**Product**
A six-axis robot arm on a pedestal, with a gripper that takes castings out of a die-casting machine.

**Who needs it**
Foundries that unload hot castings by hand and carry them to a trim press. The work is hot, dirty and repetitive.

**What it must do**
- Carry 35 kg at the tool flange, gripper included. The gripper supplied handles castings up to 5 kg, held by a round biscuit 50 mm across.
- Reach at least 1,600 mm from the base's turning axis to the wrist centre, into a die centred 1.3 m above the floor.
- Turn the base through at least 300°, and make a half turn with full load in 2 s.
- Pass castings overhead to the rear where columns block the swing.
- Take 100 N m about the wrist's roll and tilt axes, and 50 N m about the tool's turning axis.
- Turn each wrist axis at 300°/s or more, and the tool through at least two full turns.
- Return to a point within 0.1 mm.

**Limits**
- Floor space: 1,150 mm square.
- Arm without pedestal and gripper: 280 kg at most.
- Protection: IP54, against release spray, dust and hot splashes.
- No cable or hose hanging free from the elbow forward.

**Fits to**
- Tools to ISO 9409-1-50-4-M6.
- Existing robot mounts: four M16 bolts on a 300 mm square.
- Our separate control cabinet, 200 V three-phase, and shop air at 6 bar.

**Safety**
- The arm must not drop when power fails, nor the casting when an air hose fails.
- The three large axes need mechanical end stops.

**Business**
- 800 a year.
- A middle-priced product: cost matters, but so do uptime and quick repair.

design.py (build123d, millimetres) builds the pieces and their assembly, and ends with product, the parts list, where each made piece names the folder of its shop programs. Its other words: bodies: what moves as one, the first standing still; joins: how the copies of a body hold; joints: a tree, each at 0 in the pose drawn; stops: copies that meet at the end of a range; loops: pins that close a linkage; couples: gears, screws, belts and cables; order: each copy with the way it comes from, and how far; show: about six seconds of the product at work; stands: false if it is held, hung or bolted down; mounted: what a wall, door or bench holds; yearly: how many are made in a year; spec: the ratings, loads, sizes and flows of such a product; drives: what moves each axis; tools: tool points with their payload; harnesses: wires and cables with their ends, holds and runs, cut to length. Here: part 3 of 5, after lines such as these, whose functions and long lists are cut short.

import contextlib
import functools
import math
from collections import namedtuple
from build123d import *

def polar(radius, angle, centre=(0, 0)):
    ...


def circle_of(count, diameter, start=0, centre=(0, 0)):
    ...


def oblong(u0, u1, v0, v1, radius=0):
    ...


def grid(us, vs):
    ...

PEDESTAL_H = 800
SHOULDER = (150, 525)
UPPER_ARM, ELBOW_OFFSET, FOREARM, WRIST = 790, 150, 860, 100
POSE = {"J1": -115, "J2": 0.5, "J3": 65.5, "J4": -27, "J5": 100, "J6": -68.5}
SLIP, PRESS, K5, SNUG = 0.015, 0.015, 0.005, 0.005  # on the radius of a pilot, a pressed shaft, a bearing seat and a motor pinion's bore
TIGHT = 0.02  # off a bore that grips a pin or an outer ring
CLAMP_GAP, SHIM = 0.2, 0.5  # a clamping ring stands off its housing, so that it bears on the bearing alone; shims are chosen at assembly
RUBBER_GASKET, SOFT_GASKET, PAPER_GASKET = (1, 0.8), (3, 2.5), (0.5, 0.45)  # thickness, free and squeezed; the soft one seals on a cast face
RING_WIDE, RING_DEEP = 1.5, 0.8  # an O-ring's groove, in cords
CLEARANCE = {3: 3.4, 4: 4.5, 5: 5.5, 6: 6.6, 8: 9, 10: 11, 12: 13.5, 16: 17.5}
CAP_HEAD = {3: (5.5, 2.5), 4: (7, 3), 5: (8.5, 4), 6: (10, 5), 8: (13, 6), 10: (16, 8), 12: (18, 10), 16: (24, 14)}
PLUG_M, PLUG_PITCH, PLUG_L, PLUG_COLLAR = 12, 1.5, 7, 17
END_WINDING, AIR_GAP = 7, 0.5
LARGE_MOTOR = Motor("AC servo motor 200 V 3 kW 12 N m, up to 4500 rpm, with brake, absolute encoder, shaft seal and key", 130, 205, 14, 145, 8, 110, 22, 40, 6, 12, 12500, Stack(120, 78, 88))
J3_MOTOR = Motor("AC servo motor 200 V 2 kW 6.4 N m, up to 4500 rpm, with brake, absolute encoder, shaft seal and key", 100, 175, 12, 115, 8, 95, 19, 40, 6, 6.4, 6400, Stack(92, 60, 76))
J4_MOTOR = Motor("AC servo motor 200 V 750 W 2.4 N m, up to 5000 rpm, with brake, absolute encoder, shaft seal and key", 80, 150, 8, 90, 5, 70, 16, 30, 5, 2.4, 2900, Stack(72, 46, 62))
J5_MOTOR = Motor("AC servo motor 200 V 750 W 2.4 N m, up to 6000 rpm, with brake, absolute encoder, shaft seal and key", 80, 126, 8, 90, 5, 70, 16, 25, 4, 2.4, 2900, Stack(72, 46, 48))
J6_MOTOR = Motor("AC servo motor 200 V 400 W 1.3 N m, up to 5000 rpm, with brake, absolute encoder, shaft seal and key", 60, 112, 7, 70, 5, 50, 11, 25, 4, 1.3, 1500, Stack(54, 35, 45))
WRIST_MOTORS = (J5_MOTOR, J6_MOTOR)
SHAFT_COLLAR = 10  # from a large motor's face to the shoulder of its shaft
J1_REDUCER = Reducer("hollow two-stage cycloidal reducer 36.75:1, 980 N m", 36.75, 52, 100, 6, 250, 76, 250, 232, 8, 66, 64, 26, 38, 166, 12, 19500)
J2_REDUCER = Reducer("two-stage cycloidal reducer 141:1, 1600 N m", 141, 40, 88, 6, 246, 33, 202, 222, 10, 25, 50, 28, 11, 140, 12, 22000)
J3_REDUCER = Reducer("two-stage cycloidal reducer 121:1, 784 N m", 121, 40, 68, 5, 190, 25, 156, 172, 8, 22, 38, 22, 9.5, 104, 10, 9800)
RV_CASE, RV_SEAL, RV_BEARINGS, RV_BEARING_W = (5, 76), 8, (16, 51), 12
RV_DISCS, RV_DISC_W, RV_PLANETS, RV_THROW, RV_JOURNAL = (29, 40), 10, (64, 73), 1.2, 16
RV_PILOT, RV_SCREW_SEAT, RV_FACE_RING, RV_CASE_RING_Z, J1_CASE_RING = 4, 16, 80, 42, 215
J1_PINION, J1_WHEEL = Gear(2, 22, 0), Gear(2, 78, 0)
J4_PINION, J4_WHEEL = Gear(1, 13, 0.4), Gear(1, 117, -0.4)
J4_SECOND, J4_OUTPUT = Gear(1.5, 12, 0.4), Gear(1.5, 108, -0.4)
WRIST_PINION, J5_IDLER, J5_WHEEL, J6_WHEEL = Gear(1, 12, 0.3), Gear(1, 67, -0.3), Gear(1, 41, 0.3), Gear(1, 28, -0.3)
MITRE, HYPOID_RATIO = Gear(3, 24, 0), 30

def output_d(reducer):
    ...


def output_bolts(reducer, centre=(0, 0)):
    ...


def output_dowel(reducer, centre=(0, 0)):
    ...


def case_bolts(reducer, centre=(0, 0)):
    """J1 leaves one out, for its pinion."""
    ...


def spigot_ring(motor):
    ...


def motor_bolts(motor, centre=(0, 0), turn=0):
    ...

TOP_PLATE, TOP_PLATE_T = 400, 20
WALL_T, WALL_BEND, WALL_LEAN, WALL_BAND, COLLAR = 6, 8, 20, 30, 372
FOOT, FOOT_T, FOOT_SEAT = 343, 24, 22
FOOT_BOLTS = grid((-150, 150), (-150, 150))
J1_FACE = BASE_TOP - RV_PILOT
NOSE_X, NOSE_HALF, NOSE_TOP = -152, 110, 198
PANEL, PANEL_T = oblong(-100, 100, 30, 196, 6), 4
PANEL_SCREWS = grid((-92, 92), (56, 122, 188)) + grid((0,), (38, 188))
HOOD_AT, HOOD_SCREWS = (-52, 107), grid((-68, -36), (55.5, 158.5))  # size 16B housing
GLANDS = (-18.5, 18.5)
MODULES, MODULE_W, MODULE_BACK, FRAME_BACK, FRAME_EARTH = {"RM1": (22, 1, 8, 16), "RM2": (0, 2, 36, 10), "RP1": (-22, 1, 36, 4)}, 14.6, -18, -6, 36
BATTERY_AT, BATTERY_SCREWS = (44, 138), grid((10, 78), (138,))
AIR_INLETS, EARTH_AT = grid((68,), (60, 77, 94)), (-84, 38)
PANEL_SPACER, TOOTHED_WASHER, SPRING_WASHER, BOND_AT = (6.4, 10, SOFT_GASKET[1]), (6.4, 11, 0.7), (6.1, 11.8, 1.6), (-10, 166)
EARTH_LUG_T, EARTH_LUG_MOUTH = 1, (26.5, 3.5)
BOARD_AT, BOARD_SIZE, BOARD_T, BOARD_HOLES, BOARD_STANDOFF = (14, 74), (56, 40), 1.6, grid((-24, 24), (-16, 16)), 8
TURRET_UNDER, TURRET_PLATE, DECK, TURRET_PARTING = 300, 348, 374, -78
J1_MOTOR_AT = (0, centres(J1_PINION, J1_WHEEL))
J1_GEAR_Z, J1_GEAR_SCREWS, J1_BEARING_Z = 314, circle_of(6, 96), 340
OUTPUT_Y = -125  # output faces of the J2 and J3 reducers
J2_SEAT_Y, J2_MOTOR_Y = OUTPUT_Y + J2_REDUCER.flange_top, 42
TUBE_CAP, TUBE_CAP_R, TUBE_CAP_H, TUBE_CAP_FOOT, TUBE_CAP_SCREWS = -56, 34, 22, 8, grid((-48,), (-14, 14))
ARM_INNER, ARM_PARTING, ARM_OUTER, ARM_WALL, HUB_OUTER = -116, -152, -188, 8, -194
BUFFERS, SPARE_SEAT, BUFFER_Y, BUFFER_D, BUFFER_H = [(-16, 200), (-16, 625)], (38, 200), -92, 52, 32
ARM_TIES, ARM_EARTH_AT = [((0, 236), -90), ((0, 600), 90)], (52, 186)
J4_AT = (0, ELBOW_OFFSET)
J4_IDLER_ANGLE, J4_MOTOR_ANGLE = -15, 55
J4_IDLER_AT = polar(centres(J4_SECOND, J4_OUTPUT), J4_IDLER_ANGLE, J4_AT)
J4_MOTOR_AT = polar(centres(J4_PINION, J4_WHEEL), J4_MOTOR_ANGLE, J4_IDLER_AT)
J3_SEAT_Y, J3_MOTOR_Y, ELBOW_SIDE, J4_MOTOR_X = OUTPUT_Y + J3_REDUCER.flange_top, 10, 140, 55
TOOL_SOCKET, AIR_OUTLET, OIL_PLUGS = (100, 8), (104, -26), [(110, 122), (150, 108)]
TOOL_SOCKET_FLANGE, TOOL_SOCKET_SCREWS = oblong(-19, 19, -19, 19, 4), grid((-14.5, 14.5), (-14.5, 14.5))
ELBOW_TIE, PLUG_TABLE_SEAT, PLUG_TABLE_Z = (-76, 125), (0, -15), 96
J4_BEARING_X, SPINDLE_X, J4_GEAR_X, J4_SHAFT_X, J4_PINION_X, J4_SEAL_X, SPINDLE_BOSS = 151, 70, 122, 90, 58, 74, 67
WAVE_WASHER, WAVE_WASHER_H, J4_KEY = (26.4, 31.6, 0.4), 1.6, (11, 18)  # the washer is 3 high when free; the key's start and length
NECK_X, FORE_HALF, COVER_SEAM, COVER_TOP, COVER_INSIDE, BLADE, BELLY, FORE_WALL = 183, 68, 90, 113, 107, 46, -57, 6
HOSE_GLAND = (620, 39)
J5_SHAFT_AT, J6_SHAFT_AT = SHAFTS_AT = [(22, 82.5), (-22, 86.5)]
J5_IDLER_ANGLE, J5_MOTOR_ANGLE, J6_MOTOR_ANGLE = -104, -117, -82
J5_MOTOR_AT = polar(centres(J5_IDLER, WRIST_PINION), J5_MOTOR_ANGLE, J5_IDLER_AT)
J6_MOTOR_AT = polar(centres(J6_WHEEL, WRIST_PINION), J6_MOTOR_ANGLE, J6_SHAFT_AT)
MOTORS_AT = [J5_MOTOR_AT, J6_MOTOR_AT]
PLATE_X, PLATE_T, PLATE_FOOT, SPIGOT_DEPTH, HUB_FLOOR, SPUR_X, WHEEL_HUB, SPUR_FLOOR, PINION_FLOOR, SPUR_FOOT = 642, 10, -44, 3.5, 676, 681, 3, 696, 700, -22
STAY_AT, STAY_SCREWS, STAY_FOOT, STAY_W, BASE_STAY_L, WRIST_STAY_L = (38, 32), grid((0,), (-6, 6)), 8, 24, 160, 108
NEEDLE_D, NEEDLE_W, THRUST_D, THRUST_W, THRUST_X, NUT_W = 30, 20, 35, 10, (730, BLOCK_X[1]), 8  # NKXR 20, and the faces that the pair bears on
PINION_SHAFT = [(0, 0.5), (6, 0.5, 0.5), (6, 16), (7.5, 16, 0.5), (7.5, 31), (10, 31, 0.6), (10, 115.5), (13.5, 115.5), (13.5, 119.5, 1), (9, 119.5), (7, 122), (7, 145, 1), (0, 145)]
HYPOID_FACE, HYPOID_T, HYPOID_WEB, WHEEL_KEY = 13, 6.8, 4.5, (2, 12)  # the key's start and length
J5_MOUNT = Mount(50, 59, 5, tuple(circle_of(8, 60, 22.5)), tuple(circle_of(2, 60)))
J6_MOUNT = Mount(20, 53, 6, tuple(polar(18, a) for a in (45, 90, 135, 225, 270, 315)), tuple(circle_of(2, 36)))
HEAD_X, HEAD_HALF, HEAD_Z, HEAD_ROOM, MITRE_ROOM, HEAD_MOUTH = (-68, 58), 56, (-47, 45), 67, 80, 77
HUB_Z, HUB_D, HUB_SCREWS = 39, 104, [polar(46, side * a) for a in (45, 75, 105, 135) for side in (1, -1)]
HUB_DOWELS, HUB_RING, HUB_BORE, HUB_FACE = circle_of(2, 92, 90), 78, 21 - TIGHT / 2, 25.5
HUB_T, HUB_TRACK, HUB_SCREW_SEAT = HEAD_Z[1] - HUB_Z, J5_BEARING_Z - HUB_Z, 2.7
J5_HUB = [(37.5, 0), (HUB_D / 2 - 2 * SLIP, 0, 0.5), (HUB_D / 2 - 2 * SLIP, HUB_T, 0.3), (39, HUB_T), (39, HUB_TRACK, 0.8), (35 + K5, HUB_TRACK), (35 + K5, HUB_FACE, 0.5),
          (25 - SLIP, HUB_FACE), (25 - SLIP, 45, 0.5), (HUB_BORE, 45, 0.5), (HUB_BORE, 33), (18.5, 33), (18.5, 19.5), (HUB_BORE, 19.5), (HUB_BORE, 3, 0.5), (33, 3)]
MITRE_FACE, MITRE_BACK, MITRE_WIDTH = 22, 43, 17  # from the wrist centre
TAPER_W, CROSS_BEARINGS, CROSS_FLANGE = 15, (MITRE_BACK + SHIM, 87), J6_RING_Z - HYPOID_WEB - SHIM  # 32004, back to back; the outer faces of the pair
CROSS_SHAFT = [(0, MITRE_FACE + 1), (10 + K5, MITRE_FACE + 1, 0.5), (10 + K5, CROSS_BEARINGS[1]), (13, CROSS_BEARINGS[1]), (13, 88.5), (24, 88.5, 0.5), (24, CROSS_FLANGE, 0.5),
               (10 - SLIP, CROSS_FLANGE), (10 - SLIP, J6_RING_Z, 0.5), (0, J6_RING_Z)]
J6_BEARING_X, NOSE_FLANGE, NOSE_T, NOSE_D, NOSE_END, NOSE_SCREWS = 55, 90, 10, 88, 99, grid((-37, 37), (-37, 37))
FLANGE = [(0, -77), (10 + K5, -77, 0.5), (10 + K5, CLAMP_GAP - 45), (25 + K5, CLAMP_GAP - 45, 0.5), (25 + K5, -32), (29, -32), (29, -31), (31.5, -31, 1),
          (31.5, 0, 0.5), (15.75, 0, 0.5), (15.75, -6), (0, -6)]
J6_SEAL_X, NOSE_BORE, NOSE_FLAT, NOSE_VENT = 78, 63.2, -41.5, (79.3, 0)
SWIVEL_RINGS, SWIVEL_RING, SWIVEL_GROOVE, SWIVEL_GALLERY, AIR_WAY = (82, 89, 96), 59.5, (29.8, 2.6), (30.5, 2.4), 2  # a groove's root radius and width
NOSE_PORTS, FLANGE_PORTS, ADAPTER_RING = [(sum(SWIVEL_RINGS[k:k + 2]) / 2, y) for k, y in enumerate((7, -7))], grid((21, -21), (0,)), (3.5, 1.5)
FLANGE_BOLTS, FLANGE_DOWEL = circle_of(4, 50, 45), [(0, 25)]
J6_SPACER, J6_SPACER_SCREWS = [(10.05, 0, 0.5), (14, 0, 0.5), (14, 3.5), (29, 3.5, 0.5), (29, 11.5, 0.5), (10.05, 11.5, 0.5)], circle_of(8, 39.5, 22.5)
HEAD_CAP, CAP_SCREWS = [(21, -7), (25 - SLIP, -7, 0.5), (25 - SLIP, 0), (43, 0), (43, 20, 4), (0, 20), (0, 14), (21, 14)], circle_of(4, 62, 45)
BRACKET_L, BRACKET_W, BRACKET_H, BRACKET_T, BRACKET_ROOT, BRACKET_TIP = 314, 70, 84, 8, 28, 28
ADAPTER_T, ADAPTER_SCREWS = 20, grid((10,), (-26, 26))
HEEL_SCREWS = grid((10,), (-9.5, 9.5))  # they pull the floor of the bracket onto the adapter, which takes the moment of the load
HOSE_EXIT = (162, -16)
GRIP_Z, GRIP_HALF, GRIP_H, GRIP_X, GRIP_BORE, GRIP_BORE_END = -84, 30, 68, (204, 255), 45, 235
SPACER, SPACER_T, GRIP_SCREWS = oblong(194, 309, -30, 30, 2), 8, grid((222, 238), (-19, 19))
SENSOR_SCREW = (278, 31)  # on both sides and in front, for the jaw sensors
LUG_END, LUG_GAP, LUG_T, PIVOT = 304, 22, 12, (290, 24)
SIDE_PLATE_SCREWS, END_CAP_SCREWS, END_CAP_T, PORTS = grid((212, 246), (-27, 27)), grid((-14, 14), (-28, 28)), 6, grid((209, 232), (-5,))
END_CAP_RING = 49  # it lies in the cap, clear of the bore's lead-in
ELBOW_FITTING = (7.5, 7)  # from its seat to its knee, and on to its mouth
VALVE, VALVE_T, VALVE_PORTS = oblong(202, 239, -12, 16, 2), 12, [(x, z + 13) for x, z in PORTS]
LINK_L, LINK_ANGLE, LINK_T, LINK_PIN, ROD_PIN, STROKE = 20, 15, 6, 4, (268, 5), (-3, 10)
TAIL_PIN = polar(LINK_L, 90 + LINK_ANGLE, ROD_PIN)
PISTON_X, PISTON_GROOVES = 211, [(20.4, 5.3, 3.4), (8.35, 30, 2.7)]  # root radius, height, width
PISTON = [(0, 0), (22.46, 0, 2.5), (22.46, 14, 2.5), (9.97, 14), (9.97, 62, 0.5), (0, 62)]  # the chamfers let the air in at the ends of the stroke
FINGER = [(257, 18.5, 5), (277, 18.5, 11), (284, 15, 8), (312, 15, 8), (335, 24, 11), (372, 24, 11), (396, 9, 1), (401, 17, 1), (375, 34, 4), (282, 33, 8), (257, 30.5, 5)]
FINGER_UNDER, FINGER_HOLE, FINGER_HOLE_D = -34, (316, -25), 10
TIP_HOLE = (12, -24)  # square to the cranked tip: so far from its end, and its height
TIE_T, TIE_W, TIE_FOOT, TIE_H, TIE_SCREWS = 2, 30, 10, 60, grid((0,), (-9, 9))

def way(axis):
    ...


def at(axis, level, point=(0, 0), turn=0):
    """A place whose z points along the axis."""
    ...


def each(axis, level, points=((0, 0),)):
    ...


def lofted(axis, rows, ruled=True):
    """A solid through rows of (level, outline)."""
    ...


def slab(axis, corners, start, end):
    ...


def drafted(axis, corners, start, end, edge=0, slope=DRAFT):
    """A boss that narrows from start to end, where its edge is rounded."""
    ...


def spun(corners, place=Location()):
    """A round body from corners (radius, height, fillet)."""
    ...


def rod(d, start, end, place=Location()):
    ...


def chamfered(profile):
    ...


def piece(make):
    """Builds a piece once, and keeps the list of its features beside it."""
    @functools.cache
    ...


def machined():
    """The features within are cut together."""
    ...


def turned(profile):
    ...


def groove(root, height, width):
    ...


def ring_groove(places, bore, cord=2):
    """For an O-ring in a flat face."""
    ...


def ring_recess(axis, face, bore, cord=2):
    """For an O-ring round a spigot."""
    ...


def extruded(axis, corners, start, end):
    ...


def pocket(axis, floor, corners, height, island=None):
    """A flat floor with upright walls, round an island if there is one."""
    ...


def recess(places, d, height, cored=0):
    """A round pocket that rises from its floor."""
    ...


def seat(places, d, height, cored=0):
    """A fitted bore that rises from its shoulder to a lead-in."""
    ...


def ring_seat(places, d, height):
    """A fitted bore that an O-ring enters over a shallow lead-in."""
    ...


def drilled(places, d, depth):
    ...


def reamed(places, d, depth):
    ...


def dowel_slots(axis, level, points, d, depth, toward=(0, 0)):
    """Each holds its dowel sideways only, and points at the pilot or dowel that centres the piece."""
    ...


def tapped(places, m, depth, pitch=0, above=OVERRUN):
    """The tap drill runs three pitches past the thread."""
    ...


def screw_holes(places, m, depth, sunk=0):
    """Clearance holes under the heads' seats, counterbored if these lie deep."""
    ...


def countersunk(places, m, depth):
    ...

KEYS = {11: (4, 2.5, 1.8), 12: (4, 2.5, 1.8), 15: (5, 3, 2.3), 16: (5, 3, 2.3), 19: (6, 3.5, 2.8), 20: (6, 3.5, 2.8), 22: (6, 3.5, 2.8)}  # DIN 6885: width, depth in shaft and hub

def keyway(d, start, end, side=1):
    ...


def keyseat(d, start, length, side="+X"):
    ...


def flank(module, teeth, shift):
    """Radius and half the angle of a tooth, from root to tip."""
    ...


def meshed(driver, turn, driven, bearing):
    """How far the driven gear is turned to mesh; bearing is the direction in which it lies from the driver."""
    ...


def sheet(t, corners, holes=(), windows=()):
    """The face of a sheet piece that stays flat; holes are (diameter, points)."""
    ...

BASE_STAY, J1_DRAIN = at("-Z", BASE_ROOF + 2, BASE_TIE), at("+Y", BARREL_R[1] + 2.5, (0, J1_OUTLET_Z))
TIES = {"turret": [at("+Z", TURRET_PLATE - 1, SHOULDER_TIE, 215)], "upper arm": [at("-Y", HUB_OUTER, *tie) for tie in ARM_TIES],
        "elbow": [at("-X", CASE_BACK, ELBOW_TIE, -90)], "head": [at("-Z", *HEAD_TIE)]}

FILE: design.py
@piece
def make_head_cap():
    with BuildPart() as cap:
        turned(HEAD_CAP)
        groove(25 - 2 * RING_DEEP, -5, 3)
        screw_holes(each("+Z", 12, CAP_SCREWS), 4, 12, 8)
    return cap.part


@piece
def make_j5_hub():
    with BuildPart() as hub:
        turned(J5_HUB)
        screw_holes(each("+Z", HUB_SCREW_SEAT, HUB_SCREWS), 5, HUB_SCREW_SEAT, HUB_T - HUB_SCREW_SEAT)
        tapped(each("+Z", HUB_FACE, J5_MOUNT.screws), 5, 9)
        reamed(each("+Z", HUB_FACE, J5_MOUNT.dowels), 5 - TIGHT, 8)
        dowel_slots("-Z", 0, HUB_DOWELS, 5, HUB_T + 1)
        ring_groove(each("-Z", 0), HUB_RING)
    return hub.part


@piece
def make_cross_shaft():
    with BuildPart() as shaft:
        turned(CROSS_SHAFT)
        for side in ("+X", "-X"):
            keyseat(20, MITRE_FACE - 2, 26, side)
        tapped(each("-Z", MITRE_FACE + 1), 8, 13)
        tapped(each("+Z", CROSS_FLANGE, J6_MOUNT.screws), J6_MOUNT.screw, 7)
        reamed(each("+Z", CROSS_FLANGE, J6_MOUNT.dowels), 5 - TIGHT, 8)
    return shaft.part


@piece
def make_preload_sleeve():
    """Faced to the length that preloads the cross shaft's bearings."""
    with BuildPart() as sleeve:
        turned(oblong(10.05, 13, CROSS_BEARINGS[0] + TAPER_W, CROSS_BEARINGS[1] - TAPER_W, 0.3))
    return sleeve.part


@piece
def make_ring_shim():
    with BuildPart() as shim:
        sheet(SHIM, oblong(-24, 24, -24, 24, 24), [(J6_MOUNT.bore + 1, [(0, 0)]), (CLEARANCE[J6_MOUNT.screw], J6_MOUNT.screws + J6_MOUNT.dowels)])
    return shim.part


@piece
def make_nose_housing():
    """It stands off the head, so that its screws clamp the outer ring of the J6 bearing."""
    back, front, half = HEAD_X[1] + CLAMP_GAP, HEAD_X[1] + NOSE_T, NOSE_FLANGE / 2
    with BuildPart() as nose:
        extruded("+X", oblong(-half, half, -half, half, 8), back, NOSE_END)
        with machined():
            pocket("+X", front, oblong(-68, 68, -68, 68, 60), NOSE_END - front, oblong(-NOSE_D / 2, NOSE_D / 2, -NOSE_D / 2, NOSE_D / 2, NOSE_D / 2))
            seat(each("+X", back - 0.5), NOSE_BORE, NOSE_END - back + 0.5)
            screw_holes(each("+X", front, NOSE_SCREWS), 6, NOSE_T)
            seat(each("-X", J6_BEARING_X + 13), 80, J6_BEARING_X + 13 - back, 62)
            seat(each("-X", J6_SEAL_X), 75, J6_SEAL_X - J6_BEARING_X - 13, 62)
            ring_recess("-X", HEAD_X[1], 80)
            pocket("-Z", NOSE_FLAT, oblong(J6_SEAL_X - 2, NOSE_END + 12, -26, 26, 8.5), NOSE_D / 2 + NOSE_FLAT)
            tapped(each("-Z", NOSE_FLAT, NOSE_PORTS), 5, 4.5)
            drilled(each("-Z", NOSE_FLAT, NOSE_PORTS), AIR_WAY, 12)
            drilled(each("-Z", NOSE_FLAT, [NOSE_VENT]), 1.5, 11)
    return nose.part


@piece
def make_tool_flange():
    with BuildPart() as flange:
        turned(FLANGE)
        for x, (root, width) in [(x, SWIVEL_GROOVE) for x in SWIVEL_RINGS] + [(x, SWIVEL_GALLERY) for x, _ in NOSE_PORTS]:
            groove(root, x - WRIST - width / 2, width)
        for (x, _), port, side in zip(NOSE_PORTS, FLANGE_PORTS, ("+X", "-X")):
            drilled(each("+Z", 0, [port]), AIR_WAY + 1, WRIST - x + 1.5)
            drilled(each(side, math.copysign(31.5, port[0]), [(0, x - WRIST)]), AIR_WAY, 31.5 - abs(port[0]) - 0.5)
        tapped(each("+Z", 0, FLANGE_BOLTS), 6, 12)
        reamed(each("+Z", 0, FLANGE_DOWEL), 6, 8)
        tapped(each("-Z", MITRE_FACE + 1 - WRIST), 8, 13)
        tapped(each("-Z", J6_BEARING_X + CLAMP_GAP - WRIST, J6_SPACER_SCREWS), 5, 9.5)
        for side in ("+X", "-X"):
            keyseat(20, MITRE_FACE - 2 - WRIST, 26, side)
    return flange.part


@piece
def make_j6_spacer():
    """Clamps the inner ring of the J6 bearing on the flange."""
    with BuildPart() as spacer:
        turned(J6_SPACER)
        screw_holes(each("-Z", 3.5, J6_SPACER_SCREWS), 5, 8)
    return spacer.part


# ================================================================ bracket and gripper
@piece
def make_flange_adapter():
    half, top, pilot = BRACKET_W / 2 - BRACKET_T, BRACKET_H / 2, 15.75 - SLIP
    with BuildPart() as adapter:
        extruded("-X", oblong(-half, half, BRACKET_T - top, top, 1), -5, ADAPTER_T)
        with machined():
            pocket("-X", 0, oblong(-42, 42, -50, 56, 20), 5, oblong(-pilot, pilot, -pilot, pilot, pilot))
            screw_holes(each("-X", 0, FLANGE_BOLTS), 6, ADAPTER_T)
            dowel_slots("-X", 0, FLANGE_DOWEL, 6, 9)
            recess(each("-X", RING_DEEP * ADAPTER_RING[1], FLANGE_PORTS), 7, RING_DEEP * ADAPTER_RING[1])
            drilled(each("-X", 0, FLANGE_PORTS), AIR_WAY + 1, ADAPTER_T)
            tapped(each("+X", ADAPTER_T, FLANGE_PORTS), 5, 5)
            tapped(each("+Y", half, ADAPTER_SCREWS) + each("-Y", -half, ADAPTER_SCREWS), 5, 10.5)
            tapped(each("-Z", BRACKET_T - top, HEEL_SCREWS), 8, 14)
    return adapter.part


@piece
def make_tool_bracket():
    with BuildPart() as bracket:
        half, top = BRACKET_W / 2, BRACKET_H / 2
        extruded("+Z", oblong(0, BRACKET_L, -half, half, 1), -top, top)
        pocket("+Z", BRACKET_T - top, oblong(-30, BRACKET_L - BRACKET_T, BRACKET_T - half, half - BRACKET_T, 10.5), BRACKET_H - BRACKET_T)
        fall = (BRACKET_H - BRACKET_TIP) / (BRACKET_L - BRACKET_ROOT)
        wedge = [(-40, top + fall * (BRACKET_ROOT + 40), 0), (BRACKET_L + 30, BRACKET_TIP - top - fall * 30, 11), (BRACKET_L + 30, top + 30, 11), (-40, top + 40, 0)]
        for side in ("-Y", "+Y"):
            pocket(side, -sum(way(side)), wedge, half + 1)
            screw_holes(each(side, sum(way(side)) * (half - 5), ADAPTER_SCREWS), 5, BRACKET_T - 5, 5)
        screw_holes(each("-Z", -top, GRIP_SCREWS), 5, BRACKET_T)
        countersunk(each("-Z", -top, HEEL_SCREWS), 8, BRACKET_T)
        tapped(each("+Y", half, [HOSE_EXIT]), 20, BRACKET_T, 1.5)
    return bracket.part


SENSOR_SEATS = [at("-Y", -GRIP_HALF, SENSOR_SCREW), at("+Y", GRIP_HALF, SENSOR_SCREW), at("+X", SPACER[1][0], (0, SENSOR_SCREW[1]))]


@piece
def make_gripper_spacer():
    under = GRIP_H / 2
    with BuildPart() as spacer:
        extruded("-Z", SPACER, LUG_GAP / 2 + LUG_T + 0.5, under + SPACER_T)
        pocket("-Z", under, oblong(180, 272, -45, 45, 11), 11)
        screw_holes(each("-Z", under, GRIP_SCREWS), 5, SPACER_T)
        tapped(SENSOR_SEATS, 4, 8)
    return spacer.part


GRIP_SECTION = oblong(-GRIP_HALF, GRIP_HALF, -GRIP_H / 2, GRIP_H / 2, 2)
PIVOTS = grid(PIVOT[:1], (PIVOT[1], -PIVOT[1]))
PIVOT_SCREWS = grid(PIVOT[:1], (-(LUG_GAP + LUG_T) / 2, (LUG_GAP + LUG_T) / 2))


@piece
def make_gripper_body():
    back, front = GRIP_X
    outer = LUG_GAP / 2 + LUG_T
    with BuildPart() as body:
        extruded("+Y", oblong(back, LUG_END, -GRIP_H / 2, GRIP_H / 2, 1), -GRIP_HALF, GRIP_HALF)
        with machined():
            tapped(each("+Z", GRIP_H / 2, GRIP_SCREWS), 5, 10.5)
            for low, high in ((-LUG_GAP / 2, LUG_GAP / 2), (outer, outer + LUG_GAP), (-outer - LUG_GAP, -outer)):
                pocket("+X", front, oblong(-45, 45, low, high, 10.5), LUG_END - front)
            reamed(each("-Z", -outer, PIVOTS), 8, 2 * outer + 1)
            drilled(each("-Z", -outer, [(x, side * y) for x, y in (ROD_PIN, TAIL_PIN) for side in (1, -1)]), 5, 2 * outer)  # for pressing the link pins
            ring_seat(each("-X", GRIP_BORE_END), GRIP_BORE, GRIP_BORE_END - back)
            ring_seat(each("-X", front + 1), 20, front + 1 - GRIP_BORE_END)
            tapped(each("-X", back, END_CAP_SCREWS), 4, 9)
            tapped(each("-Y", -GRIP_HALF, SIDE_PLATE_SCREWS), 4, 7.5)
            tapped(each("+Y", GRIP_HALF, PORTS), 5, 9)
            for side, sign in (("+Y", 1), ("-Y", -1)):
                screw_holes(each(side, sign * GRIP_HALF, PIVOT_SCREWS), 4, 11)
                tapped(each(side, sign * (GRIP_HALF - 11), PIVOT_SCREWS), 4, 10.5)
    return body.part


@piece
def make_cylinder_cap():
    back, spigot = GRIP_X[0], GRIP_BORE / 2 - SLIP
    with BuildPart() as cap:
        extruded("+X", GRIP_SECTION, back - END_CAP_T, PISTON_X + STROKE[0])
        pocket("+X", back, oblong(-46, 46, -48, 48, 30), 4, oblong(-spigot, spigot, -spigot, spigot, spigot))
        ring_groove(each("+X", back), END_CAP_RING)
        screw_holes(each("+X", back, END_CAP_SCREWS), 4, END_CAP_T)
    return cap.part


@piece
def make_side_plate():
    with BuildPart() as plate:
        sheet(2, oblong(*GRIP_X, -GRIP_H / 2 + 0.5, GRIP_H / 2 - 0.5, 2), [(CLEARANCE[4], SIDE_PLATE_SCREWS)])
    return plate.part


@piece
def make_piston():
    with BuildPart() as piston:
        turned(PISTON)
        for sizes in PISTON_GROOVES:
            groove(*sizes)
        pocket("+Z", 44, oblong(-16, 16, -LINK_T / 2 - 0.1, LINK_T / 2 + 0.1, 3.1), 18)
        reamed(each("+Y", 10, grid((-ROD_PIN[1], ROD_PIN[1]), (ROD_PIN[0] - PISTON_X,))), LINK_PIN - TIGHT, 20)
    return piston.part


@piece
def make_toggle_link():
    with BuildPart() as link:
        extruded("+Z", oblong(-4.4, LINK_L + 4.4, -4.4, 4.4, 4.4), -LINK_T / 2, LINK_T / 2)
        reamed(each("+Z", LINK_T / 2, [(0, 0), (LINK_L, 0)]), LINK_PIN + 0.05, LINK_T + 1)
    return link.part


@piece
def make_pivot_pin():
    half = LUG_GAP / 2 + LUG_T
    with BuildPart() as pin:
        turned([(0, -half), (3.98, -half, 0.5), (3.98, half, 0.5), (0, half)])
        drilled(each("+Y", 4, [(0, z) for _, z in PIVOT_SCREWS]), 4.1, 8)
    return pin.part


def finger(sign):
    top, side = LUG_GAP / 2 - 0.1, "+Y" if sign > 0 else "-Y"
    end, knee = (Vector(x, sign * y, TIP_HOLE[1]) for x, y, _ in FINGER[7:9])
    run = (knee - end).normalized()
    extruded("+Z", [(x, sign * y, r) for x, y, r in FINGER], FINGER_UNDER, top)
    with machined():
        reamed(each("+Z", top, [(PIVOT[0], sign * PIVOT[1])]), 8, LUG_GAP + 2)
        reamed(each("+Z", top, [(TAIL_PIN[0], sign * TAIL_PIN[1])]), LINK_PIN - TIGHT, LUG_GAP + 2)
        pocket(side, sign * 14, oblong(245, 313, -top - LUG_T - 0.6, -top, 5.5), 21)
        pocket("-Z", -top - LUG_T, oblong(240, 277, sign * 2, sign * 48, 11), -FINGER_UNDER - top - LUG_T)
        pocket(side, sign * 17, oblong(250, 274, -LINK_T / 2 - 0.1, LINK_T / 2 + 0.1, 3.1), 17)
        recess(each(side, sign * 6, [FINGER_HOLE]), FINGER_HOLE_D, 29)
        drilled([Location(Plane(end + run * TIP_HOLE[0], z_dir=run.cross(way("+Z")) * sign))], FINGER_HOLE_D, 11)


@piece
def make_left_finger():
    with BuildPart() as left:
        finger(1)
    return left.part


@piece
def make_right_finger():
    with BuildPart() as right:
        finger(-1)
    return right.part


@piece
def make_battery_board():
    with BuildPart() as board:
        sheet(BOARD_T, oblong(-BOARD_SIZE[0] / 2, BOARD_SIZE[0] / 2, -BOARD_SIZE[1] / 2, BOARD_SIZE[1] / 2), [(3.2, BOARD_HOLES)])
    return board.part


# ================================================================ bought units
def hexagon(across, start, end):
    return slab("Z", circle_of(6, across / math.cos(math.radians(30))), start, end)


def motor_body_end(motor):
    return motor.length - round(0.3 * motor.side)


def motor_stack_ends(motor):
    start = motor.flange + 4 + END_WINDING
    return start, start + motor.stack.length


def motor_sockets(motor):
    """The mouths of the power and the encoder socket; z is the way out."""
    if motor.side >= 100:
        return each("-Z", motor_body_end(motor) - 26, grid((motor.side / 2 + 14,), (-14, 14)))
    if motor not in WRIST_MOTORS:
        return each("-Z", motor_body_end(motor) - 26, grid((motor.side / 2 + 11,), (12, -12)))
    return each("+Z", 48, grid((motor.side / 2 + 8,), (-7.5, 7.5)))


@piece
def make_motor_case(motor):
    half, end = motor.side / 2, motor_body_end(motor)
    with BuildPart() as case:
        add([slab("Z", oblong(-half, half, -half, half, 0.14 * motor.side), 0, motor.flange), spun(chamfered([(0, -3), (motor.spigot / 2, -3, 0.5), (motor.spigot / 2, 1), (0, 1)])),
             slab("Z", circle_of(8, (motor.side - 0.6) / math.cos(math.radians(22.5)), 22.5), 1, end)])
        if motor not in WRIST_MOTORS:
            add([slab("Z", oblong(half - 2, half + 12, -20, 20, 3), end - 20, end - 4), *(rod(18, -24, 0, p) for p in motor_sockets(motor))])
        else:
            add(slab("Z", oblong(half - 4, half + 14, -14, 14, 2), *((motor_sockets(motor)[0] * Pos(0, 0, z)).position.Z for z in (0, -16))))
        add([rod(motor.stack.outside, motor.flange + 2, end - 4), rod(motor.shaft + 6.06, -4, end - 10), rod(10.06, end - 10, end + 1)], mode=Mode.SUBTRACT)
        screw_holes(each("+Z", motor.flange, motor_bolts(motor)), motor.bolt, motor.flange)
        ring_groove(each("-Z", 0), spigot_ring(motor), 1.5)
    return case.part


@piece
def make_motor_stator(motor):
    """Lamination stack with its end windings."""
    (front, back), outer, inner = motor_stack_ends(motor), motor.stack.outside / 2, motor.stack.bore / 2
    low, high = front - END_WINDING, back + END_WINDING
    with BuildPart() as stator:
        turned([(inner + 2, low, 2), (outer - 3, low, 2), (outer - 3, front), (outer, front), (outer, back), (outer - 3, back), (outer - 3, high, 2),
                (inner + 2, high, 2), (inner + 2, back), (inner, back), (inner, front), (inner + 2, front)])
    return stator.part


@piece
def make_motor_rotor(motor):
    (front, back), end, r, drum = motor_stack_ends(motor), motor_body_end(motor), motor.shaft / 2, motor.stack.bore / 2 - AIR_GAP
    collar, (key, sunk, _) = -SHAFT_COLLAR if motor.side >= 100 else -3, KEYS[motor.shaft]
    with BuildPart() as rotor:
        turned([(0, -motor.reach), (r, -motor.reach, 0.5), (r, collar), (r + 3, collar), (r + 3, motor.flange + 2.1), (r + 5, motor.flange + 2.1), (r + 5, front),
                (drum, front), (drum, back), (r + 2, back), (r + 2, end - 4.1), (5, end - 4.1), (5, end + 8), (0, end + 8)])
        add(slab("X", oblong(-key / 2, key / 2, 3 - motor.reach, collar - 3, key / 2), r - 2, r - sunk + key))
        tapped(each("-Z", -motor.reach), motor.end_screw, 3 * motor.end_screw)
    return rotor.part


@piece
def make_motor_brake(motor):
    start, end = motor_stack_ends(motor)[1] + END_WINDING + 3, motor_body_end(motor) - 4
    with BuildPart() as brake:
        turned(oblong(motor.shaft / 2 + 2.1, motor.stack.outside / 2, start, end, 0.5))
    return brake.part


@piece
def make_motor_encoder(motor):
    end, r = motor_body_end(motor), 0.36 * motor.side
    with BuildPart() as encoder:
        turned([(5.1, end), (r, end), (r - 1, motor.length, 4), (0, motor.length), (0, end + 9), (5.1, end + 9)])
    return encoder.part


@piece
def make_reducer_case(reducer):
    """The pin housing with its ring of pins."""
    (low, high), race, ring = RV_CASE, reducer.pin_circle + 6, (RV_BEARINGS[0] + RV_BEARING_W, RV_BEARINGS[1])
    flange, pilot = reducer.flange / 2 - SLIP, reducer.body / 2 - SLIP
    step = [(flange, reducer.flange_top), (pilot, reducer.flange_top)] * (pilot < flange)
    with BuildPart() as case:
        turned([(race, low), (flange, low, 0.5), *step, (pilot, high, 1), (race, high), (race, ring[1]), (reducer.pin_circle, ring[1]), (reducer.pin_circle, ring[0]), (race, ring[0])])
        add([rod(reducer.pin, ring[0] + 0.5, ring[1] - 0.5, Pos(*p)) for p in circle_of(reducer.pins, 2 * reducer.pin_circle)], clean=False)
        with machined():
            places = each("-Z", RV_SCREW_SEAT, case_bolts(reducer))
            recess(places, CAP_HEAD[reducer.case_bolt][0] + 1, RV_SCREW_SEAT)
            drilled(places, CLEARANCE[reducer.case_bolt], reducer.flange_top - RV_SCREW_SEAT)
            if step:
                groove(pilot - 2 * RING_DEEP, RV_CASE_RING_Z - 1.5, 3)
            else:
                ring_groove(each("+Z", high), J1_CASE_RING)
    return case.part


@piece
def make_reducer_carrier(reducer):
    """Output flange and holding flange, joined by three posts."""
    bore, out, race = reducer.bore / 2, output_d(reducer) / 2, reducer.pin_circle - 8
    front, back = RV_BEARINGS
    with BuildPart() as carrier:
        turned([(bore, 0), (out, 0, 0.5), (out, front), (race, front), (race, front + RV_BEARING_W), (bore, front + RV_BEARING_W)])
        add([spun(oblong(bore, race, back, back + RV_BEARING_W)), *(rod(reducer.cam - 2 * RV_THROW - 1, front, back + 1, Pos(*p)) for p in circle_of(3, 2 * reducer.cranks, 60))])
        with machined():
            recess(each("+Z", front + 2, circle_of(3, 2 * reducer.cranks)), RV_JOURNAL + 0.06, 50)
            tapped(each("-Z", 0, output_bolts(reducer)), reducer.bolt, 21)
            reamed(each("-Z", 0, output_dowel(reducer)), 8 - TIGHT, 10)
            ring_groove(each("-Z", 0), RV_FACE_RING)
    return carrier.part


@piece
def make_reducer_bearings(reducer):
    """One of the two angular-contact main bearings."""
    inner, outer = reducer.pin_circle - 8 + 0.03, reducer.pin_circle + 6
    with BuildPart() as bearing:
        turned(oblong(inner, outer, 0, RV_BEARING_W, 0.5))
        for height in (-1, RV_BEARING_W - 2):
            groove(inner + 4.5, height, 3)
    return bearing.part


@piece
def make_reducer_crank(reducer):
    """Crankshaft with two opposed eccentrics and its planet wheel."""
    with BuildPart() as crank:
        add([rod(RV_JOURNAL, RV_BEARINGS[0] + 2.1, RV_PLANETS[0] + 1), rod(2 * (reducer.cranks - reducer.sun) - 0.8, *RV_PLANETS),
             *(rod(reducer.cam, z - 0.4, z + RV_DISC_W + 0.4, Pos(side * RV_THROW, 0)) for z, side in zip(RV_DISCS, (1, -1)))])
    return crank.part


@piece
def make_cycloid_disc(reducer):
    """One lobe fewer than the ring has pins."""
    n, steps, points = reducer.pins, 10, []
    for k in range((n - 1) * steps + 1):
        t = 360 * k / ((n - 1) * steps)
        slow, fast = Vector(*polar(reducer.pin_circle, t)), Vector(*polar(RV_THROW, n * t))
        points.append(slow - fast - (slow - fast * n).normalized() * (reducer.pin / 2 + 0.15))
    lobes = Wire([Edge.make_spline(points[k * steps:(k + 1) * steps + 1]) for k in range(n - 1)])
    holes = [Wire.make_circle(reducer.cam / 2 + 0.04, Plane((*p, 0))) for p in circle_of(6, 2 * reducer.cranks)]
    with BuildPart() as disc:
        add(Solid.extrude(Face(lobes, [Wire.make_circle(reducer.bore / 2 + 2), *holes]), (0, 0, RV_DISC_W)), clean=False)
    return disc.part


@piece
def make_centre_gear():
    """The hollow input of the J1 reducer."""
    sun, wheel, bearing = J1_REDUCER.sun, J1_GEAR_Z - J1_FACE, J1_BEARING_Z - J1_FACE
    with BuildPart() as gear:
        turned([(31, 56), (32.97, 56), (32.97, 63.1), (sun, 63.1), (sun, wheel - 9), (56, wheel - 9), (56, wheel), (sun, wheel), (sun, bearing, 0.5), (35 + K5, bearing), (35 + K5, bearing + 10, 0.5), (31, bearing + 10)])
        tapped(each("+Z", wheel, J1_GEAR_SCREWS), 6, 9)
    return gear.part

@piece
def make_input_gear(reducer, motor, face):
    top, r = face - OUTPUT_Y - SHAFT_COLLAR, motor.shaft / 2
    with BuildPart() as gear:
        turned([(3.3, RV_PLANETS[0] - 2), (reducer.sun, RV_PLANETS[0] - 2, 1), (reducer.sun, top - 38), (r + 7, top - 38, 2), (r + 7, top), (r, top, 0.5), (r, top - 31), (3.3, top - 31)])
        keyway(motor.shaft, top - 31, top)
    return gear.part


@piece
def make_bearing_ring(bore, outside, width, share, outer):
    """The outer ring carries the rolling elements and seals, which run in the inner ring's raceway."""
    wall, mid = share * (outside - bore) / 2, width / 2
    race, vee = bore / 2 + wall, min(wall / 2, width / 4)
    with BuildPart() as ring:
        if outer:
            lip, race = outside / 2 - wall, race + 0.03
            turned([(lip, 0), (outside / 2, 0, 0.4), (outside / 2, width, 0.4), (lip, width), (lip, width - 0.5), (race, width - 0.5), (race, mid + vee), (race - vee, mid), (race, mid - vee), (race, 0.5), (lip, 0.5)])
        else:
            turned([(bore / 2, 0, 0.4), (race, 0), (race, mid - vee), (race - vee, mid), (race, mid + vee), (race, width), (bore / 2, width, 0.4)])
    return ring.part


@piece
def make_shaft_seal(bore, outside, width):
    """The air side, with the dust lip, lies on z = 0."""
    shape = [(0.93, 0), (1, 0.1), (1, 0.9), (0.93, 1), (0.72, 1), (0.72, 0.28), (0.3, 0.28), (0.34, 0.9), (0.2, 0.95), (0, 0.76), (0, 0.66), (0.2, 0.28), (0.2, 0.18), (0, 0.1), (0, 0.04), (0.2, 0)]
    with BuildPart() as seal:
        turned([(bore / 2 + a * (outside - bore) / 2, b * width) for a, b in shape])
    return seal.part


@piece
def make_needle_thrust_bearing():
    """Outer ring with the needles and the thrust rollers; its shoulder lies on z = 0."""
    bore, seat_r, thrust_r = 10.02, NEEDLE_D / 2, THRUST_D / 2
    with BuildPart() as ring:
        turned([(bore, -NEEDLE_W, 0.4), (seat_r, -NEEDLE_W, 0.4), (seat_r, 0), (thrust_r, 0), (thrust_r, 2.75), (thrust_r - 1, 2.75), (thrust_r - 1, THRUST_W - 2.78), (bore, THRUST_W - 2.78)])
    return ring.part


@piece
def make_taper_ring(cup):
    """32004; the cone carries the rollers, and its back lies on z = 0."""
    with BuildPart() as ring:
        turned([(19.8, 3), (21, 3, 0.3), (21, TAPER_W, 0.6), (16.8, TAPER_W)] if cup else
               [(10, 0, 0.6), (15, 0), (15, 1.5), (19.76, 3), (17.01, 14), (13, 14), (13, TAPER_W), (10, TAPER_W, 0.3)])
    return ring.part


@piece
def make_hypoid_ring(mount):
    """Drawn up to the pitch plane of its teeth."""
    toe, heel = mount.heel - HYPOID_FACE, mount.heel
    with BuildPart() as ring:
        turned([(mount.bore / 2, 0, 0.5), (heel, 0, 0.5), (heel, HYPOID_T), (toe, HYPOID_T), (toe - 1, HYPOID_WEB), (mount.bore / 2, HYPOID_WEB, 0.5)])
        screw_holes(each("+Z", HYPOID_WEB, mount.screws), mount.screw, HYPOID_WEB)
        dowel_slots("+Z", HYPOID_WEB, mount.dowels, 5, HYPOID_WEB + 1)
    return ring.part


@piece
def make_hypoid_pinion():
    with BuildPart() as pinion:
        turned(PINION_SHAFT)
        keyseat(12, *WHEEL_KEY)
        tapped(each("-Z", 0.5), 5, 12)
    return pinion.part


@piece
def make_mitre_gear():
    """The apex of its pitch cone is the origin."""
    cone, root2 = MITRE.module * MITRE.teeth / math.sqrt(2), math.sqrt(2)

    def on_cone(height, share=1.0):
        return share * (cone + height) / root2, share * (cone - height) / root2

    def gap(share):
        sides = [[Vector(*polar(on_cone(r - cone, share)[0], side * (180 / MITRE.teeth - half * root2)), on_cone(r - cone, share)[1])
                  for r, half in flank(MITRE.module, MITRE.teeth * root2, 0)] for side in (-1, 1)]
        lines = [Edge.make_line(sides[0][k], sides[1][k]) for k in (0, -1)] + [Edge.make_line(*side[:2]) for side in sides]
        return Wire(lines + [Edge.make_three_point_arc(*side[1:]) for side in sides])

    toe, top, root = 1 - MITRE_WIDTH / cone, 0.95 * MITRE.module, -1.6 * MITRE.module
    with BuildPart() as gear:
        turned([(10, MITRE_FACE), (15, MITRE_FACE), on_cone(root, toe), on_cone(top, toe), on_cone(top), on_cone(root - 2), (15, on_cone(root - 2)[1]), (15, MITRE_BACK, 0.5), (10, MITRE_BACK, 0.5)])
        cutter = Solid.make_loft([gap(toe - 0.02), gap(1.03)], True)
        add([cutter.moved(Rot(0, 0, (k + 0.5) * 360 / MITRE.teeth)) for k in range(MITRE.teeth)], mode=Mode.SUBTRACT, clean=False)
        for side in (1, -1):
            keyway(20, MITRE_FACE, MITRE_BACK, side)
    return gear.part


@piece
def make_screw(standard, m, length):
    head, key = CAP_HEAD[m]
    shank = [(0, -length), (0.4 * m, -length), (m / 2, 0.1 * m - length)]
    profile, top, key = {"ISO4762": ([(m / 2, 0), (head / 2, 0), (head / 2, m, 0.1 * m), (0, m)], m, key),
                         "DIN7984": ([(m / 2, 0), (head / 2, 0), (head / 2, 0.7 * m, 0.1 * m), (0, 0.7 * m)], 0.7 * m, 0.6 * m),
                         "ISO7380": ([(m / 2, 0), (0.95 * m, 0), (0.95 * m, 0.1 * m), (0.75 * m, 0.38 * m), (0.42 * m, 0.55 * m), (0, 0.55 * m)], 0.55 * m, 0.62 * m),
                         "ISO10642": ([(m / 2, -0.62 * m), (1.12 * m, 0), (0, 0)], 0, 0.62 * m)}[standard]
    with BuildPart() as screw:
        turned(shank + profile)
        add(hexagon(key, top - 0.45 * m, top + 1), mode=Mode.SUBTRACT)
    return screw.part


@piece
def make_set_screw(m, length):
    with BuildPart() as screw:
        turned([(0, -length), (m / 2, -length, 0.6), (m / 2, 0), (0, 0)])
        add(hexagon(m / 2, -0.6 * m, 1), mode=Mode.SUBTRACT)
    return screw.part


@piece
def make_ring(bore, outside, height):
    """Washers, nuts and, with no bore, dowels and cells."""
    edge = min(0.4, height / 5)
    with BuildPart() as ring:
        turned([(bore / 2, 0), (outside / 2, 0, edge), (outside / 2, height, edge), (bore / 2, height)])
    return ring.part


@piece
def make_wave_washer():
    """Three waves, at their working height."""
    bore, outside, t = WAVE_WASHER
    wave = (WAVE_WASHER_H - t) / 2
    rims = [Edge.make_spline([(*polar(d / 2, a), wave + polar(wave, 3 * a)[0]) for a in range(0, 360, 10)], periodic=True) for d in (bore, outside)]
    with BuildPart() as washer:
        extrude(Face.make_surface_from_curves(*rims), amount=t, dir=(0, 0, 1))
    return washer.part


@piece
def make_key(d, length, round_ends=True):
    width, depth, _ = KEYS[d]
    with BuildPart() as key:
        add(slab("X", oblong(-width / 2, width / 2, 0, length, round_ends * width / 2), d / 2 - depth, d / 2 - depth + width))
    return key.part


@piece
def make_o_ring(bore, cord):
    with BuildPart() as ring:
        Torus((bore + cord) / 2, cord / 2)
    return ring.part


@piece
def make_oil_plug():
    with BuildPart() as plug:
        turned([(0, -PLUG_L), (PLUG_M / 2, -PLUG_L, 0.8), (PLUG_M / 2, 0), (PLUG_COLLAR / 2, 0), (PLUG_COLLAR / 2, 3, 0.8), (0, 3)])
        add(hexagon(6, -2, 4), mode=Mode.SUBTRACT)
    return plug.part


@piece
def make_drain_plug():
    with BuildPart() as plug:
        turned([(0, -8), (PLUG_M / 2, -8, 0.8), (PLUG_M / 2, 0), (0, 0)])
        add(hexagon(6, -4, 1), mode=Mode.SUBTRACT)
    return plug.part


@piece
def make_stop_buffer():
    with BuildPart() as buffer:
        turned([(8.5, 0), (BUFFER_D / 2, 0, 1), (BUFFER_D / 2, BUFFER_H, 2), (13, BUFFER_H), (13, 14), (8.5, 14)])
    return buffer.part


@piece
def make_air_fitting(m, length, body):
    with BuildPart() as fitting:
        turned([(0.2 * m, -length), (m / 2, -length), (m / 2, 0), (0.42 * body, 0), (0.42 * body, 1.3 * body, 0.5), (0.2 * m, 1.3 * body)])
        add(hexagon(body, 0, 0.4 * body) - rod(0.6 * body, -1, body))
    return fitting.part


FITTING_MOUTH = Pos(0, 0, ELBOW_FITTING[0]) * Rot(45, 0, 0) * Pos(0, 0, ELBOW_FITTING[1])


@piece
def make_elbow_fitting():
    knee, mouth = ELBOW_FITTING
    with BuildPart() as fitting:
        add([rod(5, -4, 0), hexagon(8, 0, 3), rod(6, 3, knee), rod(7, -mouth - 2.5, 0, FITTING_MOUTH)])
        add([rod(2, -4, knee), rod(2.5, -mouth - 1, 0, FITTING_MOUTH)], mode=Mode.SUBTRACT)
    return fitting.part


@piece
def make_holding_valve():
    """Shuts the air in at the gripper's ports when a hose fails."""
    with BuildPart() as valve:
        extruded("+Y", VALVE, GRIP_HALF, GRIP_HALF + VALVE_T)
        screw_holes(each("+Y", GRIP_HALF + VALVE_T, PORTS), 5, VALVE_T)
        tapped(each("+Y", GRIP_HALF + VALVE_T, VALVE_PORTS), 5, 5)
        add([rod(2.5, z, inlet, Pos(x, GRIP_HALF + VALVE_T / 2)) for (x, z), (_, inlet) in zip(PORTS, VALVE_PORTS)], mode=Mode.SUBTRACT)
    return valve.part


@piece
def make_banjo_bolt():
    with BuildPart() as bolt:
        add([rod(5, -VALVE_T - 5, 1), hexagon(8, 0, 3)])
        add([rod(2.5, -VALVE_T - 5, -4), rod(2, -3, 3, at("+Y", 0, (0, -VALVE_T / 2)))], mode=Mode.SUBTRACT)
    return bolt.part


@piece
def make_tool_socket():
    with BuildPart() as socket:
        turned([(0, -12), (12.5, -12, 1), (12.5, 1), (16, 1), (16, 20, 1), (0, 20)])
        add(slab("Z", TOOL_SOCKET_FLANGE, 0, 4))
        screw_holes(each("+Z", 4, TOOL_SOCKET_SCREWS), 3, 4)
    return socket.part


@piece
def make_socket_cap():
    with BuildPart() as cap:
        turned([(16, 10), (21.5, 10, 1), (21.5, 26, 3), (0, 26), (0, 20), (16, 20)])
    return cap.part


@piece
def make_standoff():
    with BuildPart() as standoff:
        add([hexagon(5.5, 0, BOARD_STANDOFF), rod(3, -PANEL_T, 1)])
        add(rod(3, 2, BOARD_STANDOFF), mode=Mode.SUBTRACT)
    return standoff.part


@piece
def make_panel_socket():
    """Bulkhead housing with its seal, and the frame with its three modules."""
    with BuildPart() as socket:
        add([slab("Z", oblong(-21.5, 21.5, -57, 57, 4), 0, 4), slab("Z", oblong(-21, 21, -46, 46, 5), 1, 23.5), slab("Z", oblong(-20, 20, -45, 45, 4), 23, 26)])
        add(slab("Z", oblong(-17, 17, -41.5, 41.5, 2), FRAME_BACK, 1))
        add([slab("Z", oblong(-16, 16, y - slots * MODULE_W / 2 + 0.2, y + slots * MODULE_W / 2 - 0.2, 1), MODULE_BACK, 0) for y, slots, *_ in MODULES.values()])
        screw_holes(each("+Z", 4, [(y - HOOD_AT[0], z - HOOD_AT[1]) for y, z in HOOD_SCREWS]), 4, 4)
    return socket.part


@piece
def make_earth_lug():
    length, height = EARTH_LUG_MOUTH
    with BuildPart() as lug:
        add([rod(12, 0, EARTH_LUG_T), slab("Z", oblong(4, 15, -2.5, 2.5), 0, EARTH_LUG_T), rod(6.7, 13, length, at("+X", 0, (0, height)))])
        drilled(each("+Z", EARTH_LUG_T), 6.4, EARTH_LUG_T)
    return lug.part


@piece
def make_hood():
    with BuildPart() as hood:
        add(lofted("Z", [(26, oblong(-21.5, 21.5, -46.5, 46.5, 5)), (62, oblong(-21, 21, -45.5, 45.5, 5)), (102, oblong(-19, 19, -36, 36, 5))]))
        tapped(each("+Z", 102, grid((0,), GLANDS)), 20, 9, 1.5)
    return hood.part


@piece
def make_hood_latch():
    """A stirrup over one end of housing and hood."""
    with BuildPart() as latch:
        add(slab("X", [(22, 15, 4), (49, 22, 2), (49, 36, 2), (22, 48, 4), (30, 31, 3)], -23.5, 23.5))
        add([rod(d, -25, 25, at("+X", 0, pin)) for d, pin in ((6, (30, 21)), (5, (30, 40)))])  # its pivot and its roller
        add(slab("Z", oblong(-21.5, 21.5, 0, 46.5), 0, 60), mode=Mode.SUBTRACT)
    return latch.part


@piece
def make_gland(bore=0, m=20):
    with BuildPart() as gland:
        turned([(bore / 2, -7), (m / 2, -7), (m / 2, 0), (m / 2 + 0.5, 0), (m / 2 + 0.5, 23, 2), (bore / 2, 23)])
        add([hexagon(round(1.12 * m), *ends) - rod(m - 4, *ends) for ends in ((0, 4), (10, 18))])
    return gland.part


@piece
def make_cable_stub():
    with BuildPart() as boot:
        add([lofted("Z", [(128, oblong(-11, 11, -27, 27, 10)), (166, oblong(-10, 10, -17, 17, 9))]), *(rod(14, 125, 130, Pos(0, y)) for y in GLANDS)])
    return boot.part


BATTERY_FLANGE, BATTERY_HOLES, CELLS = oblong(-40, 40, -32, 32, 6), [(y - BATTERY_AT[0], 0) for y, _ in BATTERY_SCREWS], grid((-13.4, 13.4), (-13.4, 13.4))


@piece
def make_battery_box():
    with BuildPart() as box:
        add([slab("Z", BATTERY_FLANGE, 0, 3), slab("Z", oblong(-28.5, 28.5, -28.5, 28.5, 8), -51, 1)])
        recess(each("+Z", -47, CELLS), 26.3, 50)
        screw_holes(each("+Z", 3, BATTERY_HOLES), 4, 3)
    return box.part


@piece
def make_battery_lid():
    with BuildPart() as lid:
        add(drafted("Z", BATTERY_FLANGE, 0, 4, 1))
        screw_holes(each("+Z", 4, BATTERY_HOLES), 4, 4)
    return lid.part


@piece
def make_battery_gasket():
    with BuildPart() as gasket:
        sheet(RUBBER_GASKET[0], BATTERY_FLANGE, [(CLEARANCE[4], BATTERY_HOLES)], [oblong(-28.5, 28.5, -28.5, 28.5, 8)])
    return gasket.part


BASE = Pos(0, 0, PEDESTAL_H)
TURRET = BASE * Rot(0, 0, POSE["J1"])
UPPER = TURRET * Pos(SHOULDER[0], 0, SHOULDER[1]) * Rot(0, POSE["J2"], 0)
ELBOW = UPPER * Pos(0, 0, UPPER_ARM) * Rot(0, POSE["J3"], 0)
FORE = ELBOW * Pos(0, 0, ELBOW_OFFSET) * Rot(POSE["J4"], 0, 0)
HEAD = FORE * Pos(FOREARM, 0, 0) * Rot(0, 0, POSE["J5"])
TOOL = HEAD * Pos(WRIST, 0, 0) * Rot(POSE["J6"], 0, 0)
GRIPPER = TOOL * Pos(0, 0, GRIP_Z)

# Where the drives lie; each gear is turned to mesh with its neighbour
J1_DRIVE, J1_CASE = BASE * Pos(0, 0, J1_FACE), TURRET * Pos(0, 0, J1_FACE)
J2_DRIVE, J2_CASE = UPPER * at("+Y", OUTPUT_Y), TURRET * at("+Y", OUTPUT_Y, SHOULDER)
J3_DRIVE, J3_CASE = UPPER * at("+Y", OUTPUT_Y, (0, UPPER_ARM)), ELBOW * at("+Y", OUTPUT_Y)
J1_WHEEL_TURN = Rot(0, 0, meshed(J1_PINION, 0, J1_WHEEL, -90))
J4_SHAFT_TURN = meshed(J4_OUTPUT, POSE["J4"], J4_SECOND, J4_IDLER_ANGLE)
J4_PINION_TURN = meshed(J4_WHEEL, J4_SHAFT_TURN, J4_PINION, J4_MOTOR_ANGLE)
J5_IDLER_TURN = meshed(WRIST_PINION, 0, J5_IDLER, J5_MOTOR_ANGLE + 180)
J1_PINION_PLACE = TURRET * at("+Z", J1_GEAR_Z - 1, J1_MOTOR_AT)
J4_SHAFT_PLACE = ELBOW * at("+X", J4_SHAFT_X, J4_IDLER_AT, J4_SHAFT_TURN)
J4_PINION_PLACE = ELBOW * at("+X", J4_PINION_X, J4_MOTOR_AT, J4_PINION_TURN)
WRIST_PINIONS = [FORE * at("+X", PLATE_X + 3, p) for p in MOTORS_AT]
WRIST_SHAFTS = [FORE * at("+X", SPUR_X, J5_SHAFT_AT, meshed(J5_IDLER, J5_IDLER_TURN, J5_WHEEL, J5_IDLER_ANGLE + 180)),
                FORE * at("+X", SPUR_X, J6_SHAFT_AT, meshed(WRIST_PINION, 0, J6_WHEEL, J6_MOTOR_ANGLE + 180))]
PINION_BEARINGS = [FORE * at(side, x, p) for side, x in zip(("-X", "+X"), THRUST_X) for p in SHAFTS_AT]
TAPER_BEARINGS = [HEAD * at(side, z) for side, z in zip(("+Z", "-Z"), CROSS_BEARINGS)]
CROSS = HEAD * Rot(0, 0, 90 - 180 / MITRE.teeth - POSE["J6"])
SPINDLE = TOOL * at("+X", -WRIST)
HOOD, BATTERY = BASE * at("-X", NOSE_X - PANEL_T, HOOD_AT), BASE * at("-X", NOSE_X - PANEL_T - RUBBER_GASKET[1], BATTERY_AT)
BOARD = BASE * at("+X", NOSE_X + BOARD_STANDOFF, BOARD_AT)
STAYS = [BASE * BASE_STAY, FORE * at("-X", PLATE_X, STAY_AT)]
MAIN_EARTH, ARM_EARTH, PANEL_BOND = EARTHS = [place * Pos(0, 0, TOOTHED_WASHER[2]) for place in (
    BASE * at("-X", NOSE_X - PANEL_T, EARTH_AT, 180), UPPER * at("-Y", ARM_OUTER + 2, ARM_EARTH_AT), BASE * at("+X", NOSE_X, BOND_AT))]
UNIONS = [*(BASE * place for place in each("-X", NOSE_X - PANEL_T, AIR_INLETS)), ELBOW * at("+Y", ELBOW_SIDE - 1, AIR_OUTLET)]
SPINDLE_CAP_PLACE = ELBOW * at("-X", SPINDLE_BOSS, J4_AT)
TOOL_SOCKET_PLACE, PLUG_TABLE_PLACE = ELBOW * at("+Y", ELBOW_SIDE - 1, TOOL_SOCKET), ELBOW * Pos(0, 0, PLUG_TABLE_Z)
TIE_PLACES = [frame * tie for frame, ties in zip((TURRET, UPPER, ELBOW, HEAD), TIES.values()) for tie in ties]
DECK_GLAND, SPINDLE_GLAND, BELLY_GLAND = TURRET * Pos(0, 0, DECK + TUBE_CAP_H), SPINDLE_CAP_PLACE * Pos(0, 0, 8), FORE * at("-Z", BELLY + 0.5, HOSE_GLAND)
PORT_FITTINGS = [GRIPPER * at("+Y", GRIP_HALF + VALVE_T, port, -35) for port in VALVE_PORTS] + [HEAD * at("-Z", NOSE_FLAT, port, -90) for port in NOSE_PORTS]
ADAPTER_FITTINGS, HAND_GLAND = [TOOL * place for place in each("+X", ADAPTER_T, FLANGE_PORTS)], TOOL * at("+Y", BRACKET_W / 2, HOSE_EXIT)
ROD = GRIPPER * at("+X", PISTON_X)
WALLS = [BASE * Rot(0, 0, turn) * Pos(COLLAR / 2 - WALL_T, 0, -TOP_PLATE_T) * Rot(0, 90, 0) for turn in (90, 270, 0, 180)]

# Joint: motor, place of its case, place of its rotor, the body that carries it
MOTORS = {"J1": (LARGE_MOTOR, TURRET * at("+Z", DECK, J1_MOTOR_AT, -90), TURRET * at("+Z", DECK, J1_MOTOR_AT), "turret"),
          "J2": (LARGE_MOTOR, TURRET * at("+Y", J2_MOTOR_Y, SHOULDER, -135), TURRET * at("+Y", J2_MOTOR_Y, SHOULDER), "turret"),
          "J3": (J3_MOTOR, ELBOW * at("+Y", J3_MOTOR_Y, turn=-90), ELBOW * at("+Y", J3_MOTOR_Y), "elbow"),
          "J4": (J4_MOTOR, ELBOW * at("-X", J4_MOTOR_X, J4_MOTOR_AT, 90), ELBOW * at("-X", J4_MOTOR_X, J4_MOTOR_AT, -J4_PINION_TURN), "elbow"),
          "J5": (J5_MOTOR, FORE * at("-X", PLATE_X, J5_MOTOR_AT), FORE * at("-X", PLATE_X, J5_MOTOR_AT), "forearm"),
          "J6": (J6_MOTOR, FORE * at("-X", PLATE_X, J6_MOTOR_AT), FORE * at("-X", PLATE_X, J6_MOTOR_AT), "forearm")}
# Joint: reducer, place and body of its case, place and body of its carrier, the carrier's turn in the case for one degree of the joint
REDUCERS = {"J1": (J1_REDUCER, J1_CASE, "turret", J1_DRIVE, "base", -1), "J2": (J2_REDUCER, J2_CASE, "turret", J2_DRIVE, "upper arm", 1),
            "J3": (J3_REDUCER, J3_CASE, "elbow", J3_DRIVE, "upper arm", -1)}


def crank_turn(joint):
    return -REDUCERS[joint][0].pins * REDUCERS[joint][5] * POSE[joint]


def cranks(joint):
    reducer, _, _, carrier, *_ = REDUCERS[joint]
    return [carrier * Pos(*p) * Rot(0, 0, crank_turn(joint)) for p in circle_of(3, 2 * reducer.cranks)]


def discs(joint):
    return [REDUCERS[joint][3] * Pos(*polar(RV_THROW, crank_turn(joint) + turn), z) * Rot(0, 0, turn) for z, turn in zip(RV_DISCS, (0, 180))]


def on(frame, places):
    return [frame * place for place in places]


def squeezed(gasket):
    """From a joint's face to the underside of its gasket, which is drawn at its free thickness."""
    return Pos(0, 0, (gasket[1] - gasket[0]) / 2)


CAP, LOW, BUTTON, SUNK = "ISO4762", "DIN7984", "ISO7380", "ISO10642"
# Cap screws are grade 12.9. They go in with thread locker, which also seals the threads that run through.
# The three earth screws go in dry, on toothed washers and on spots that are kept free of paint.
# Name: standard, thread, length, body (one, or one for each), places
SCREWS = {
    "Foot bolt": (CAP, 16, 45, "base", on(BASE, each("+Z", FOOT_SEAT + 3, FOOT_BOLTS))),
    "Panel screw": (CAP, 6, 16, "base", on(BASE, each("-X", NOSE_X - PANEL_T, PANEL_SCREWS))),
    "Earth screw": (BUTTON, 6, 20, "base", [MAIN_EARTH * Pos(0, 0, EARTH_LUG_T + SPRING_WASHER[2])]),
    "Panel earth screw": (BUTTON, 6, 8, "base", [PANEL_BOND]),
    "Arm earth screw": (BUTTON, 6, 8, "upper arm", [ARM_EARTH]),
    "Socket screw": (BUTTON, 4, 8, "base", on(BASE, each("-X", NOSE_X - PANEL_T - 4, HOOD_SCREWS))),
    "Battery screw": (BUTTON, 4, 16, "base", on(BATTERY, each("+Z", 7 + RUBBER_GASKET[1], BATTERY_HOLES))),
    "Board screw": (BUTTON, 3, 6, "base", on(BOARD, each("+Z", BOARD_T, BOARD_HOLES))),
    "Bracket screw": (CAP, 5, 10, [body for body, ties in TIES.items() for _ in ties * 2], [place * Pos(*p, TIE_T) for place in TIE_PLACES for p in TIE_SCREWS]),
    "J1 case screw": (CAP, 8, 75, "turret", on(J1_CASE, each("-Z", RV_SCREW_SEAT, case_bolts(J1_REDUCER)))),
